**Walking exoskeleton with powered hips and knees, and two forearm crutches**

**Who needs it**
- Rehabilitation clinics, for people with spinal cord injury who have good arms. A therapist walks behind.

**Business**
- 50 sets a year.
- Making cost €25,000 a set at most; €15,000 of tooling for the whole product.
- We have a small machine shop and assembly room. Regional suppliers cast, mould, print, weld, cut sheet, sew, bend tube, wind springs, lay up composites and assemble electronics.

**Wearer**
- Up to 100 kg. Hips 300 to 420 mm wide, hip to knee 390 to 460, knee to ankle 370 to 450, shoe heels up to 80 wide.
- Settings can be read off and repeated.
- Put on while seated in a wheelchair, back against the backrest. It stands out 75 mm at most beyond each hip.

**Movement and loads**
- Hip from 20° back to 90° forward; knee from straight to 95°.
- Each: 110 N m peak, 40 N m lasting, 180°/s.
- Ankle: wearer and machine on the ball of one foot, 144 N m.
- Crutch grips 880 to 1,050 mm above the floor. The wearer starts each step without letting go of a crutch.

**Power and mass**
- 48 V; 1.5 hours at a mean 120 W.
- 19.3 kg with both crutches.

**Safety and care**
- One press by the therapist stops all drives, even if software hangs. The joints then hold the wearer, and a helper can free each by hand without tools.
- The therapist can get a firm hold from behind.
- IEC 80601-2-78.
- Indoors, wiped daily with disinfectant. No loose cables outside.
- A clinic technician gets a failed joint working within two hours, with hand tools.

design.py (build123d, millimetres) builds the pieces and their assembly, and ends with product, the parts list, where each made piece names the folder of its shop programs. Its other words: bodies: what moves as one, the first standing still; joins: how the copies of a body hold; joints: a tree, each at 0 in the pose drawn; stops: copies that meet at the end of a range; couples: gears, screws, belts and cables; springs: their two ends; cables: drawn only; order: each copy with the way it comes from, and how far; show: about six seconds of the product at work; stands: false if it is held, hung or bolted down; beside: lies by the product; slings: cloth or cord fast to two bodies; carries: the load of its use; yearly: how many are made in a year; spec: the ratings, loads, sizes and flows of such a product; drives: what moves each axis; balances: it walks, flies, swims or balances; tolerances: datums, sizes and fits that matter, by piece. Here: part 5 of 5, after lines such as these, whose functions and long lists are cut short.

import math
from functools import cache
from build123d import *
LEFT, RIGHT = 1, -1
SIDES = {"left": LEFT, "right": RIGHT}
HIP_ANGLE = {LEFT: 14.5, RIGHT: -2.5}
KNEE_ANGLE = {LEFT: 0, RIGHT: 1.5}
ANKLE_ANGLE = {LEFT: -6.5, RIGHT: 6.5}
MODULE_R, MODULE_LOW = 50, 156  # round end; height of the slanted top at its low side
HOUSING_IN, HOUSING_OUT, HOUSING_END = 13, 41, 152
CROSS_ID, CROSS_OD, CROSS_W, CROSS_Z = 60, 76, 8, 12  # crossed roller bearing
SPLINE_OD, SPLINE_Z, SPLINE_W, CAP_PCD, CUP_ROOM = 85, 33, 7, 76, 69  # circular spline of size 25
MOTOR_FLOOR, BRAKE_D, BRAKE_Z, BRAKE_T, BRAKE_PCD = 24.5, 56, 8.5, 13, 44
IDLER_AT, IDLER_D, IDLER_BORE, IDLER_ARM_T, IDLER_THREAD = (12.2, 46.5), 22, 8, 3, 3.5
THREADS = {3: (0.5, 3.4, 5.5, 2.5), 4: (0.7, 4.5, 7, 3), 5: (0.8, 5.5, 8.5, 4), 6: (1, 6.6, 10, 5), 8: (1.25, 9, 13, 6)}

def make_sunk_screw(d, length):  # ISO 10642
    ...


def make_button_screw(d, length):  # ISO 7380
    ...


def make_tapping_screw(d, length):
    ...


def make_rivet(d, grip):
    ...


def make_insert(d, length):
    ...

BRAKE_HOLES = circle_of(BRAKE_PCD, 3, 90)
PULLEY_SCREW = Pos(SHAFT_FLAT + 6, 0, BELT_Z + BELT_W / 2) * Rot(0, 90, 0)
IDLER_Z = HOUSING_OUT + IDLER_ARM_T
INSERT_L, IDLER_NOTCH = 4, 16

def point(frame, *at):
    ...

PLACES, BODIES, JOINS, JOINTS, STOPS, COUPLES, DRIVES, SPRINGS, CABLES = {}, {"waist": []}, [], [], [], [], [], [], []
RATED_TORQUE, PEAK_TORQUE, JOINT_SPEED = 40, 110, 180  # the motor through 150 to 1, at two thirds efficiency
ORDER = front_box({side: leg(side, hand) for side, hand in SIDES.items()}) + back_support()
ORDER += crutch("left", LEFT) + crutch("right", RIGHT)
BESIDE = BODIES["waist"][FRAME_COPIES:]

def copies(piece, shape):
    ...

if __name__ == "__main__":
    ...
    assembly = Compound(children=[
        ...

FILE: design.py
        *copies("Sunk screw M3x8", make_sunk_screw(3, 8)),  # Sunk screw M3x8
        *copies("Sunk screw M3x10", make_sunk_screw(3, 10)),  # Sunk screw M3x10
        *copies("Sunk screw M3x12", make_sunk_screw(3, 12)),  # Sunk screw M3x12
        *copies("Sunk screw M3x16", make_sunk_screw(3, 16)),  # Sunk screw M3x16
        *copies("Sunk screw M3x20", make_sunk_screw(3, 20)),  # Sunk screw M3x20
        *copies("Sunk screw M4x12", make_sunk_screw(4, 12)),  # Sunk screw M4x12
        *copies("Sunk screw M5x12", make_sunk_screw(5, 12)),  # Sunk screw M5x12
        *copies("Sunk screw M5x16", make_sunk_screw(5, 16)),  # Sunk screw M5x16
        *copies("Button screw M3x6", make_button_screw(3, 6)),  # Button screw M3x6
        *copies("Button screw M4x8", make_button_screw(4, 8)),  # Button screw M4x8
        *copies("Button screw M4x16", make_button_screw(4, 16)),  # Button screw M4x16
        *copies("Button screw M4x35", make_button_screw(4, 35)),  # Button screw M4x35
        *copies("Button screw M5x14", make_button_screw(5, 14)),  # Button screw M5x14
        *copies("Button screw M5x16", make_button_screw(5, 16)),  # Button screw M5x16
        *copies("Tapping screw 2.9x13", make_tapping_screw(2.9, 13)),  # Tapping screw 2.9x13
        *copies("Tapping screw 2.2x6.5", make_tapping_screw(2.2, 6.5)),  # Tapping screw 2.2x6.5
        *copies("Insert M3", make_insert(3, INSERT_L)),  # Insert M3
        *copies("Rivet 4x7", make_rivet(4, 7)),  # Rivet 4x7
    ])


# ================================================================ Product
AL6061, AL7075 = "aluminium 6061-T6", "aluminium 7075-T6"
BLACK, GREY, COVER, PANEL = "#1e1e20 anodised aluminium", "#3a3a3c anodised aluminium", "#242426 paint", "#4a4744 paint"
WEBBING, TAB, PADDING = "#161617 rubber", "#55534f rubber", "#1b1b1e rubber"
REDUCER = "strain wave reducer, short cup component set 25, 100 to 1, 47 N m, peak 110 N m"
OUTPUT_BEARING = "crossed roller bearing 60 x 76 x 8, sealed, 5.68 kN"
MOTOR = "frameless torque motor 70 x 6, bore 40, 48 V 300 W, 0.45 N m, peak 1.1 N m, 4500 rpm, with thermistor"
BRAKE = "spring-applied brake 0.8 N m, 12 V 6 W, bore 8 with flat, 56 x 13, with a detented release cam"
ENCODER = "magnetic encoder ring and reader 67, bore 62, absolute 17 bit, 3.3 V"
IDLER = "idler roller 22 x 9, aluminium on two ball bearings, on M4 stud"
STOP_BUTTON = "emergency stop button 16 mm, 30 mm head, twist release, 2 NC, 3 A"


def made(folder, material, finish, **more):
    return {"folder": folder, "material": material, "finish": finish, **more}


def unit(name, material, finish, grams, **more):
    return {"bought": name, "material": material, "finish": finish, "grams": grams, **more}


def screw(name):
    return {"bought": name, "finish": "blackened steel"}


def thread(male, d, place, length, pitch=None):
    return {"male": male, "d": d, "pitch": pitch or THREADS[d][0], "from": point(place, 0, 0, 0), "to": point(place, 0, 0, -length)}


def stride(left, right):
    rest = {"hip": HIP_ANGLE, "knee": KNEE_ANGLE, "ankle": ANKLE_ANGLE}
    return {"move": {f"{side} {joint}": angle - rest[joint][hand] for (side, hand), angles in zip(SIDES.items(), (left, right)) for joint, angle in zip(rest, angles)}, "seconds": 0.8}


STANCE, SWING, REACH, TRAIL = (17, 16, 7), (42, 64, 5), (28, 4, -8), (-6, 8, 9)

product = {
    "name": "Wearable walking exoskeleton",
    "yearly": 50,
    "pieces": {  # every screw into metal goes in with medium thread lock; the length and width locks have a nylon patch
        "Module housing": made("module_housing", AL6061, BLACK),
        "Output flange": made("output_flange", AL7075, "aluminium"),
        "Bearing retainer": made("bearing_retainer", AL7075, "aluminium"),
        "Clamp ring": made("clamp_ring", AL7075, BLACK),
        "Reducer cover": made("reducer_cover", AL6061, "aluminium"),
        "Motor cap": made("motor_cap", AL6061, "aluminium"),
        "Input shaft": made("input_shaft", "alloy steel 42CrMo4", "steel"),
        "Motor shaft": made("motor_shaft", "stainless steel 303", "stainless steel"),
        "Idler arm": made("idler_arm", AL7075, "aluminium"),
        "Idler spring": made("idler_spring", "spring steel", "zinc steel"),
        "Release knob": made("release_knob", "stainless steel 303", "blackened steel"),
        "Driver board": made("driver_board", "FR4", "green"),
        "Outer cover A": made("outer_cover_a", "PA12", COVER),
        "Outer cover B": made("outer_cover_b", "PA12", COVER),
        "Belt cover A": made("belt_cover_a", "PA12", PANEL),
        "Belt cover B": made("belt_cover_b", "PA12", PANEL),
        "Inner cover A": made("inner_cover_a", "PA12", COVER),
        "Inner cover B": made("inner_cover_b", "PA12", COVER),
        "Hip cover A": made("hip_cover_a", "PA12", COVER),
        "Hip cover B": made("hip_cover_b", "PA12", COVER),
        "Knee horn A": made("knee_horn_a", "PA12", COVER),
        "Knee horn B": made("knee_horn_b", "PA12", COVER),
        "Circular spline": unit(REDUCER, "cast iron", "grey steel", 120),
        "Flexspline": unit(REDUCER, "alloy steel", "bright steel", 45),
        "Wave generator": unit(REDUCER, "bearing steel", "bright steel", 80),
        "Output bearing outer ring": unit(OUTPUT_BEARING, "bearing steel", "ground steel", 50),
        "Output bearing inner ring": unit(OUTPUT_BEARING, "bearing steel", "ground steel", 44),
        "Output seal": unit("shaft seal 66 x 72 x 2.5, NBR, cut to size", "rubber NBR", "black rubber", 3),
        "Cover O-ring": {"bought": "ORING 82.4x1"},
        "Ball bearing outer ring": {"bought": "BEARING 688"},
        "Ball bearing inner ring": {"bought": "BEARING 688"},
        "Motor stator": unit(MOTOR, "laminated silicon steel and copper", "copper", 135),
        "Motor rotor": unit(MOTOR, "steel ring with neodymium magnets", "nickel", 36),
        "Brake body": unit(BRAKE, "steel", "zinc steel", 150, threads=[thread(False, 3, Pos(x, y, BRAKE_Z + BRAKE_T), 7) for x, y in BRAKE_HOLES]),
        "Brake disc": unit(BRAKE, "steel hub with friction lining", "dark grey plastic", 12),
        "Brake release cam": unit(BRAKE, "steel", "zinc steel", 2.5),
        "Knob O-ring": {"bought": "ORING 4x1.5"},
        "Knob clip": {"bought": "DIN6799 3.2"},
        "Output encoder ring": unit(ENCODER, "steel with a magnetic rim", "blackened steel", 7),
        "Output encoder reader": unit(ENCODER, "potted board", "blue plastic", 2),
        "Encoder magnet": {"bought": "MAGNET 5x2.5"},
        "Motor pulley": unit("timing pulley HTD 3M, 30 teeth, 9 mm belt, bore 8 with flat, no hub", "aluminium 6061", "aluminium", 16, threads=[thread(False, 3, PULLEY_SCREW * Pos(0, 0, 3), 8.5)]),
        "Input pulley": unit("timing pulley HTD 3M, 45 teeth, 9 mm belt, bore 8 with flat, no hub", "aluminium 6061", "aluminium", 23, threads=[thread(False, 3, PULLEY_SCREW * Pos(0, 0, 10), 15.5)]),
        "Timing belt": unit("timing belt HTD 3M, 3 mm pitch, 9 wide, endless, 306 long, 102 teeth", "rubber", "black rubber", 6, flexible=True),
        "Idler stud": unit(IDLER, "steel", "steel", 4, threads=[thread(True, 4, Pos(0, 0, IDLER_Z), IDLER_THREAD)]),
        "Idler roller": unit(IDLER, "aluminium 6061", "aluminium", 10),
        "Stop pin": unit("hardened dowel pin 6 m6 x 16, steel, ISO 8734", "bearing steel", "ground steel", 3.5),
        "Output dowel": unit("hardened dowel pin 4 m6 x 10, steel, ISO 8734", "bearing steel", "ground steel", 1),
        "Flexspline dowel": unit("hardened dowel pin 4 m6 x 12, steel, ISO 8734", "bearing steel", "ground steel", 1.2),
        "Stop buffer": unit("urethane buffer 4 x 4.6, 90 Shore A", "rubber", "#d8a020 rubber", 0.1),
        "Left thigh link": made("left_thigh_link", AL7075, BLACK),
        "Right thigh link": made("right_thigh_link", AL7075, BLACK),
        "Left thigh lid": made("left_thigh_lid", AL7075, BLACK),
        "Right thigh lid": made("right_thigh_lid", AL7075, BLACK),
        "Left loom saddle": made("left_loom_saddle", "PA12", COVER),
        "Right loom saddle": made("right_loom_saddle", "PA12", COVER),
        "Left thigh slider": made("left_thigh_slider", AL7075, BLACK),
        "Right thigh slider": made("right_thigh_slider", AL7075, BLACK),
        "Groove cover": made("groove_cover", "aluminium 5052-H32", BLACK),
        "Left shank link": made("left_shank_link", AL7075, BLACK),
        "Right shank link": made("right_shank_link", AL7075, BLACK),
        "Left shank lid": made("left_shank_lid", AL7075, BLACK),
        "Right shank lid": made("right_shank_lid", AL7075, BLACK),
        "Shank slider": made("shank_slider", AL7075, BLACK),
        "Ankle cheek": made("ankle_cheek", "alloy steel 42CrMo4", "blackened steel"),
        "Stirrup": made("stirrup", AL7075, BLACK),
        "Ankle spring, long": made("ankle_spring_long", "spring steel", "#c0281e paint"),
        "Ankle spring, short": made("ankle_spring_short", "spring steel", "#c0281e paint"),
        "Ankle pin": made("ankle_pin", "stainless steel 420", "stainless steel"),
        "Ankle bush": unit("wrapped composite bush 10 x 12 x 10", "steel, lined with bronze and PTFE", "bronze", 3),
        "Thrust shim": made("thrust_shim", "acetal (POM)", "black plastic"),
        "Ankle stop pin": unit("hardened dowel pin 10 m6 x 20, steel, ISO 8734", "bearing steel", "ground steel", 12),
        "Cheek dowel": unit("hardened dowel pin 6 m6 x 24, steel, ISO 8734", "bearing steel", "ground steel", 5.3),
        "Left foot plate": made("left_foot_plate", AL7075, "#48484a anodised aluminium"),
        "Right foot plate": made("right_foot_plate", AL7075, "#48484a anodised aluminium"),
        "Instep bracket": made("instep_bracket", "aluminium 5052-H32", BLACK),
        "Strap plate": made("strap_plate", "aluminium 5052-H32", BLACK),
        "Rivet plate": made("rivet_plate", "aluminium 5052-H32", BLACK),
        "Strap anchor": made("strap_anchor", AL7075, BLACK),
        "Left waist strap": made("left_waist_strap", "fabric", WEBBING),
        "Right waist strap": made("right_waist_strap", "fabric", WEBBING),
        "Left sole": made("left_sole", "rubber NR", "black rubber"),
        "Right sole": made("right_sole", "rubber NR", "black rubber"),
        "Heel stop": made("heel_stop", "PA12", COVER),
        "Cuff bracket": made("cuff_bracket", AL6061, GREY),
        "Thigh band": made("thigh_band", AL6061, GREY),
        "Shell backing": made("shell_backing", AL7075, "aluminium"),
        "Shin shell": made("shin_shell", "PA12", COVER),
        "Shin arm": made("shin_arm", AL7075, GREY),
        "Instep strap": made("instep_strap", "fabric", WEBBING),
        "Instep flap": made("instep_flap", "fabric", WEBBING),
        "Thigh strap": made("thigh_strap", "fabric", WEBBING),
        "Calf strap": made("calf_strap", "fabric", WEBBING),
        "Calf buckle strap": made("calf_buckle_strap", "fabric", WEBBING),
        "Pelvic strap": made("pelvic_strap", "fabric", WEBBING),
        "Left hip strap": made("left_hip_strap", "fabric", WEBBING),
        "Right hip strap": made("right_hip_strap", "fabric", WEBBING),
        "Thigh strap tab": made("thigh_strap_tab", "fabric", TAB),
        "Instep pad": made("instep_pad", "foam", PADDING),
        "Thigh pad": made("thigh_pad", "foam", PADDING),
        "Shin pad": made("shin_pad", "foam", PADDING),
        "Back support": made("back_support", "foam", PADDING),
        "Belly pad": made("belly_pad", "foam", PADDING),
        "Strap buckle 38": unit("ladder buckle for 38 mm webbing, aluminium, 4 kN", "aluminium 7075", BLACK, 8),
        "Strap buckle 50": unit("ladder buckle for 50 mm webbing, stainless steel, 5 kN", "stainless steel", "stainless steel", 25),
        "Left side arm": made("left_side_arm", AL6061, BLACK),
        "Right side arm": made("right_side_arm", AL6061, BLACK),
        "Left arm lining": made("left_arm_lining", "PA12", COVER),
        "Right arm lining": made("right_arm_lining", "PA12", COVER),
        "Left bar collar": made("left_bar_collar", "PA12", COVER),
        "Right bar collar": made("right_bar_collar", "PA12", COVER),
        "Arm cover": made("arm_cover", "PA12", PANEL),
        "Helper handle": made("helper_handle", AL6061, BLACK),
        "Handle grip": unit("rubber handle grip for 22 mm tube, 108 long", "rubber", "black rubber", 28),
        "Width bar": made("width_bar", AL6061, BLACK),
        "Cross-member": made("cross_member", AL6061, "aluminium"),
        "Back plate": made("back_plate", AL7075, BLACK),
        "Box shell": made("box_shell", "PA12", COVER),
        "Box lid": made("box_lid", "PA12", COVER),
        "Latch button": made("latch_button", "PA12", "#c8c8c8 paint"),
        "Rating plate": made("rating_plate", "aluminium 5052-H32", "aluminium"),
        "Power board": made("power_board", "FR4", "green"),
        "Main board": made("main_board", "FR4", "green"),
        "Battery": unit("lithium-ion battery pack 13S1P 21700, 48 V 5 Ah 240 Wh, 30 A, with protection board, thermistor, switch input and a charging port that is dead until a charger is on it", "cells in a PC-ABS case", "blue plastic", 1100),
        "Stop button switch": unit(STOP_BUTTON, "PA6", "yellow plastic", 9, threads=[thread(True, 16, Location(), 10, 1)]),
        "Stop button mushroom": unit(STOP_BUTTON, "PC", "red plastic", 5),
        "Power button": unit("snap-in panel push button 12 mm, latching, 60 V 0.5 A", "PC", "black plastic", 4),
        "Charging contact": unit("magnetic charging connector 8 x 4, 2 poles, 5 V 1 A", "gilded brass and magnet", "nickel", 1),
        "Stop button nut": unit("panel nut M16 x 1", "brass", "nickel", 3, threads=[thread(False, 16, Pos(0, 0, 3), 3, 1)]),
        "Charging socket": unit("GX12 panel socket, 2 pins, 125 V 5 A", "zinc alloy", "nickel", 6, threads=[thread(True, 12, Pos(0, 0, 9.5), 9.5, 1)]),
        "Charging socket nut": unit("panel nut M12 x 1", "brass", "nickel", 1, threads=[thread(False, 12, Pos(0, 0, 2), 2, 1)]),
        "Crutch handle": made("crutch_handle", "PA12", COVER),
        "Crutch top tube": made("crutch_top_tube", AL6061, BLACK),
        "Crutch spigot": made("crutch_spigot", AL6061, BLACK),
        "Crutch upper tube": made("crutch_upper_tube", AL6061, BLACK),
        "Crutch lower tube": made("crutch_lower_tube", AL6061, BLACK),
        "Crutch collar": made("crutch_collar", "PA12", COVER),
        "Crutch tip": unit("flexible crutch tip for 19 mm tube, 56 across", "rubber", "black rubber", 85),
        "Tube snap button": unit("tube snap button 6 mm, double, for 19 mm tube", "spring steel", "zinc steel", 5, flexible=True),
        "Button cap": made("button_cap", "PA12", "#55565a paint"),
        "Control head": made("control_head", "PA12", "#2c2d30 paint"),
        "Crutch board": made("crutch_board", "FR4", "green"),
        "Red button": unit("snap-in panel push button 16 mm, momentary, 24 V 1 A, red", "PC", "red plastic", 5),
        "Thumb button": unit("snap-in panel push button 10 mm, momentary, 24 V 0.5 A", "PC", "light grey plastic", 2),
        "Screen": unit("OLED display module 0.96 inch, I2C, 3.3 V 20 mA", "glass", "#9aa4a8 plastic", 3),
        "Crutch cell": unit("lithium polymer pouch cell 401230, 3.7 V, 0.1 Ah, with protection board and thermistor", "cell in foil", "aluminium", 3),
        "Tail screw": {"bought": "ISO4762 M6x20"},
        "Flexspline screw, thread lock": {"bought": "ISO4762 M5x14"},
        "Output screw, thread lock": {"bought": "ISO10642 M5x16"},
        "Length lock screw": {"bought": "ISO7380 M5x12", "finish": "stainless steel"},
        "Width lock screw": {"bought": "ISO7380 M6x30"},
        "Ankle pin screw": {"bought": "ISO7380 M5x10", "finish": "stainless steel"},
        "Shin shell screw": {"bought": "ISO7380 M4x16", "finish": "stainless steel"},
        "Pulley set screw": {"bought": "ISO4026 M3x6"},
        "Cap screw M3x6": screw("ISO4762 M3x6"),
        "Cap screw M3x8": screw("ISO4762 M3x8"),
        "Cap screw M5x25": screw("ISO4762 M5x25"),
        "Cap screw M8x25": screw("ISO4762 M8x25"),
        "Sunk screw M3x6": screw("ISO10642 M3x6"),
        "Sunk screw M3x8": screw("ISO10642 M3x8"),
        "Sunk screw M3x10": screw("ISO10642 M3x10"),
        "Sunk screw M3x12": screw("ISO10642 M3x12"),
        "Sunk screw M3x16": screw("ISO10642 M3x16"),
        "Sunk screw M3x20": screw("ISO10642 M3x20"),
        "Sunk screw M4x12": screw("ISO10642 M4x12"),
        "Sunk screw M5x12": screw("ISO10642 M5x12"),
        "Sunk screw M5x16": screw("ISO10642 M5x16"),
        "Button screw M3x6": {"bought": "ISO7380 M3x6"},
        "Button screw M4x8": {"bought": "ISO7380 M4x8"},
        "Button screw M4x16": {"bought": "ISO7380 M4x16"},
        "Button screw M4x35": {"bought": "ISO7380 M4x35"},
        "Button screw M5x14": screw("ISO7380 M5x14"),
        "Button screw M5x16": screw("ISO7380 M5x16"),
        "Tapping screw 2.9x13": {"bought": "TAPPING 2.9x13", "finish": "stainless steel"},
        "Tapping screw 2.2x6.5": {"bought": "TAPPING 2.2x6.5"},
        "Insert M3": {"bought": "INSERT M3x4"},
        "Rivet 4x7": screw("RIVET 4x7"),
    },
    "bodies": BODIES,
    "joins": JOINS,
    "joints": JOINTS,
    "stops": STOPS,
    "couples": COUPLES,
    "springs": SPRINGS,
    "slings": [[f"{side.title()} {strap} strap-1", "waist", f"{side} hip"] for side in SIDES for strap in ("waist", "hip")],
    "drives": DRIVES,
    # Supply: the battery gives 48 V, 30 A at most, through a 30 A, 58 V fuse to the power board. The power button turns the pack on, by its switch input; the socket charges it at 2 A.
    # Motor rail, 48 V, 24 A peak for all four drives together: two switches in series on the power board; two 2.5 mm2 cores, which bear the fuse's current, to each hip driver and on to the knee driver.
    # Stop button: a four-core lead to the power board; each contact feeds one run line. The main board drops the second as well, for the crutch's red button or a driver that falls silent.
    # Run lines, 8 V and 3.3 V: each holds one switch of the motor rail on, and goes on to all four drivers. There the first switches the supply of the gate drivers and the brake, and the second
    #   gates the bridge's enable and the brake's switch, both without the processor. So either stops the drives and closes the brakes, even while the wearer's weight keeps the rail charged.
    # Bus cable, five cores: CAN from the main board, ground and both run lines, from the power board beside the motor rail's cores to the four drivers.
    # Logic rail, 12 V, 1 A: the power board's converter, to the main board. Each driver makes its own 12 V and 3.3 V from the motor rail.
    # Each motor, 11 A peak: its driver's bridge, by three leads in an MR30 plug; its thermistor, by a fourth to the driver, which cuts the current back as it warms.
    # Each brake, 12 V, 0.5 A to lift and then held at half the voltage: its driver's brake switch, which opens when a run line drops or the rail sags, so the brake closes. Its knob frees it by hand.
    # Each output encoder, 3.3 V: its driver's input, by a lead under the clamp ring. The motor's encoder chip and the inertial sensor sit on their boards.
    # Crutches: a 3.7 V cell feeds each board, with leads to the buttons, the screen and the 5 V charging contact.
    "cables": CABLES,
    "order": ORDER,
    "show": [stride(STANCE, SWING), stride(TRAIL, REACH), stride(SWING, STANCE), stride(REACH, TRAIL), stride(STANCE, SWING), stride(TRAIL, REACH), stride(SWING, STANCE),
             stride(*[(HIP_ANGLE[hand], KNEE_ANGLE[hand], ANKLE_ANGLE[hand]) for hand in (LEFT, RIGHT)])],
    "carries": [{"on": ["Left foot plate-1", "Right foot plate-1"], "newtons": 1000}],  # a wearer of 100 kg
    "balances": True,  # the wearer keeps its balance with the crutches
    "stands": False,  # it is worn
    "beside": BESIDE,  # the crutches are not fixed to the frame
    # The reducer's seat and the output bearing's are bored from opposite sides, and the reducer needs them in line.
    "tolerances": {"Module housing": {"general": "ISO 2768-mK", "datums": [[0, -40, SPLINE_Z], [0, -CUP_ROOM / 2, 26], [MODULE_R, 80, 30]],
                                      "features": [{"at": [0, -SPLINE_OD / 2, SPLINE_Z + 3], "size": "H7", "position": 0.02}, {"at": [0, -CROSS_OD / 2, HOUSING_IN + 3], "size": "H7", "position": 0.02}]},
                   # The dowels' holes are reamed through cheeks and slider together, and then opened to size in the cheeks.
                   "together": [["Ankle cheek", "Shank slider"]]},
    "spec": {"grams": 18000 + 2 * 650,
             "volts": 48, "watts": 120, "run_hours": 1.5,  # an estimated mean draw in walking
             # The right leg is the left one's mirror image. The ankle's stop carries wearer and robot on the ball of one foot.
             "loads": [{"joint": "left hip", "newton_metres": PEAK_TORQUE}, {"joint": "left knee", "newton_metres": PEAK_TORQUE}, {"joint": "left ankle", "newton_metres": 144}]},
}
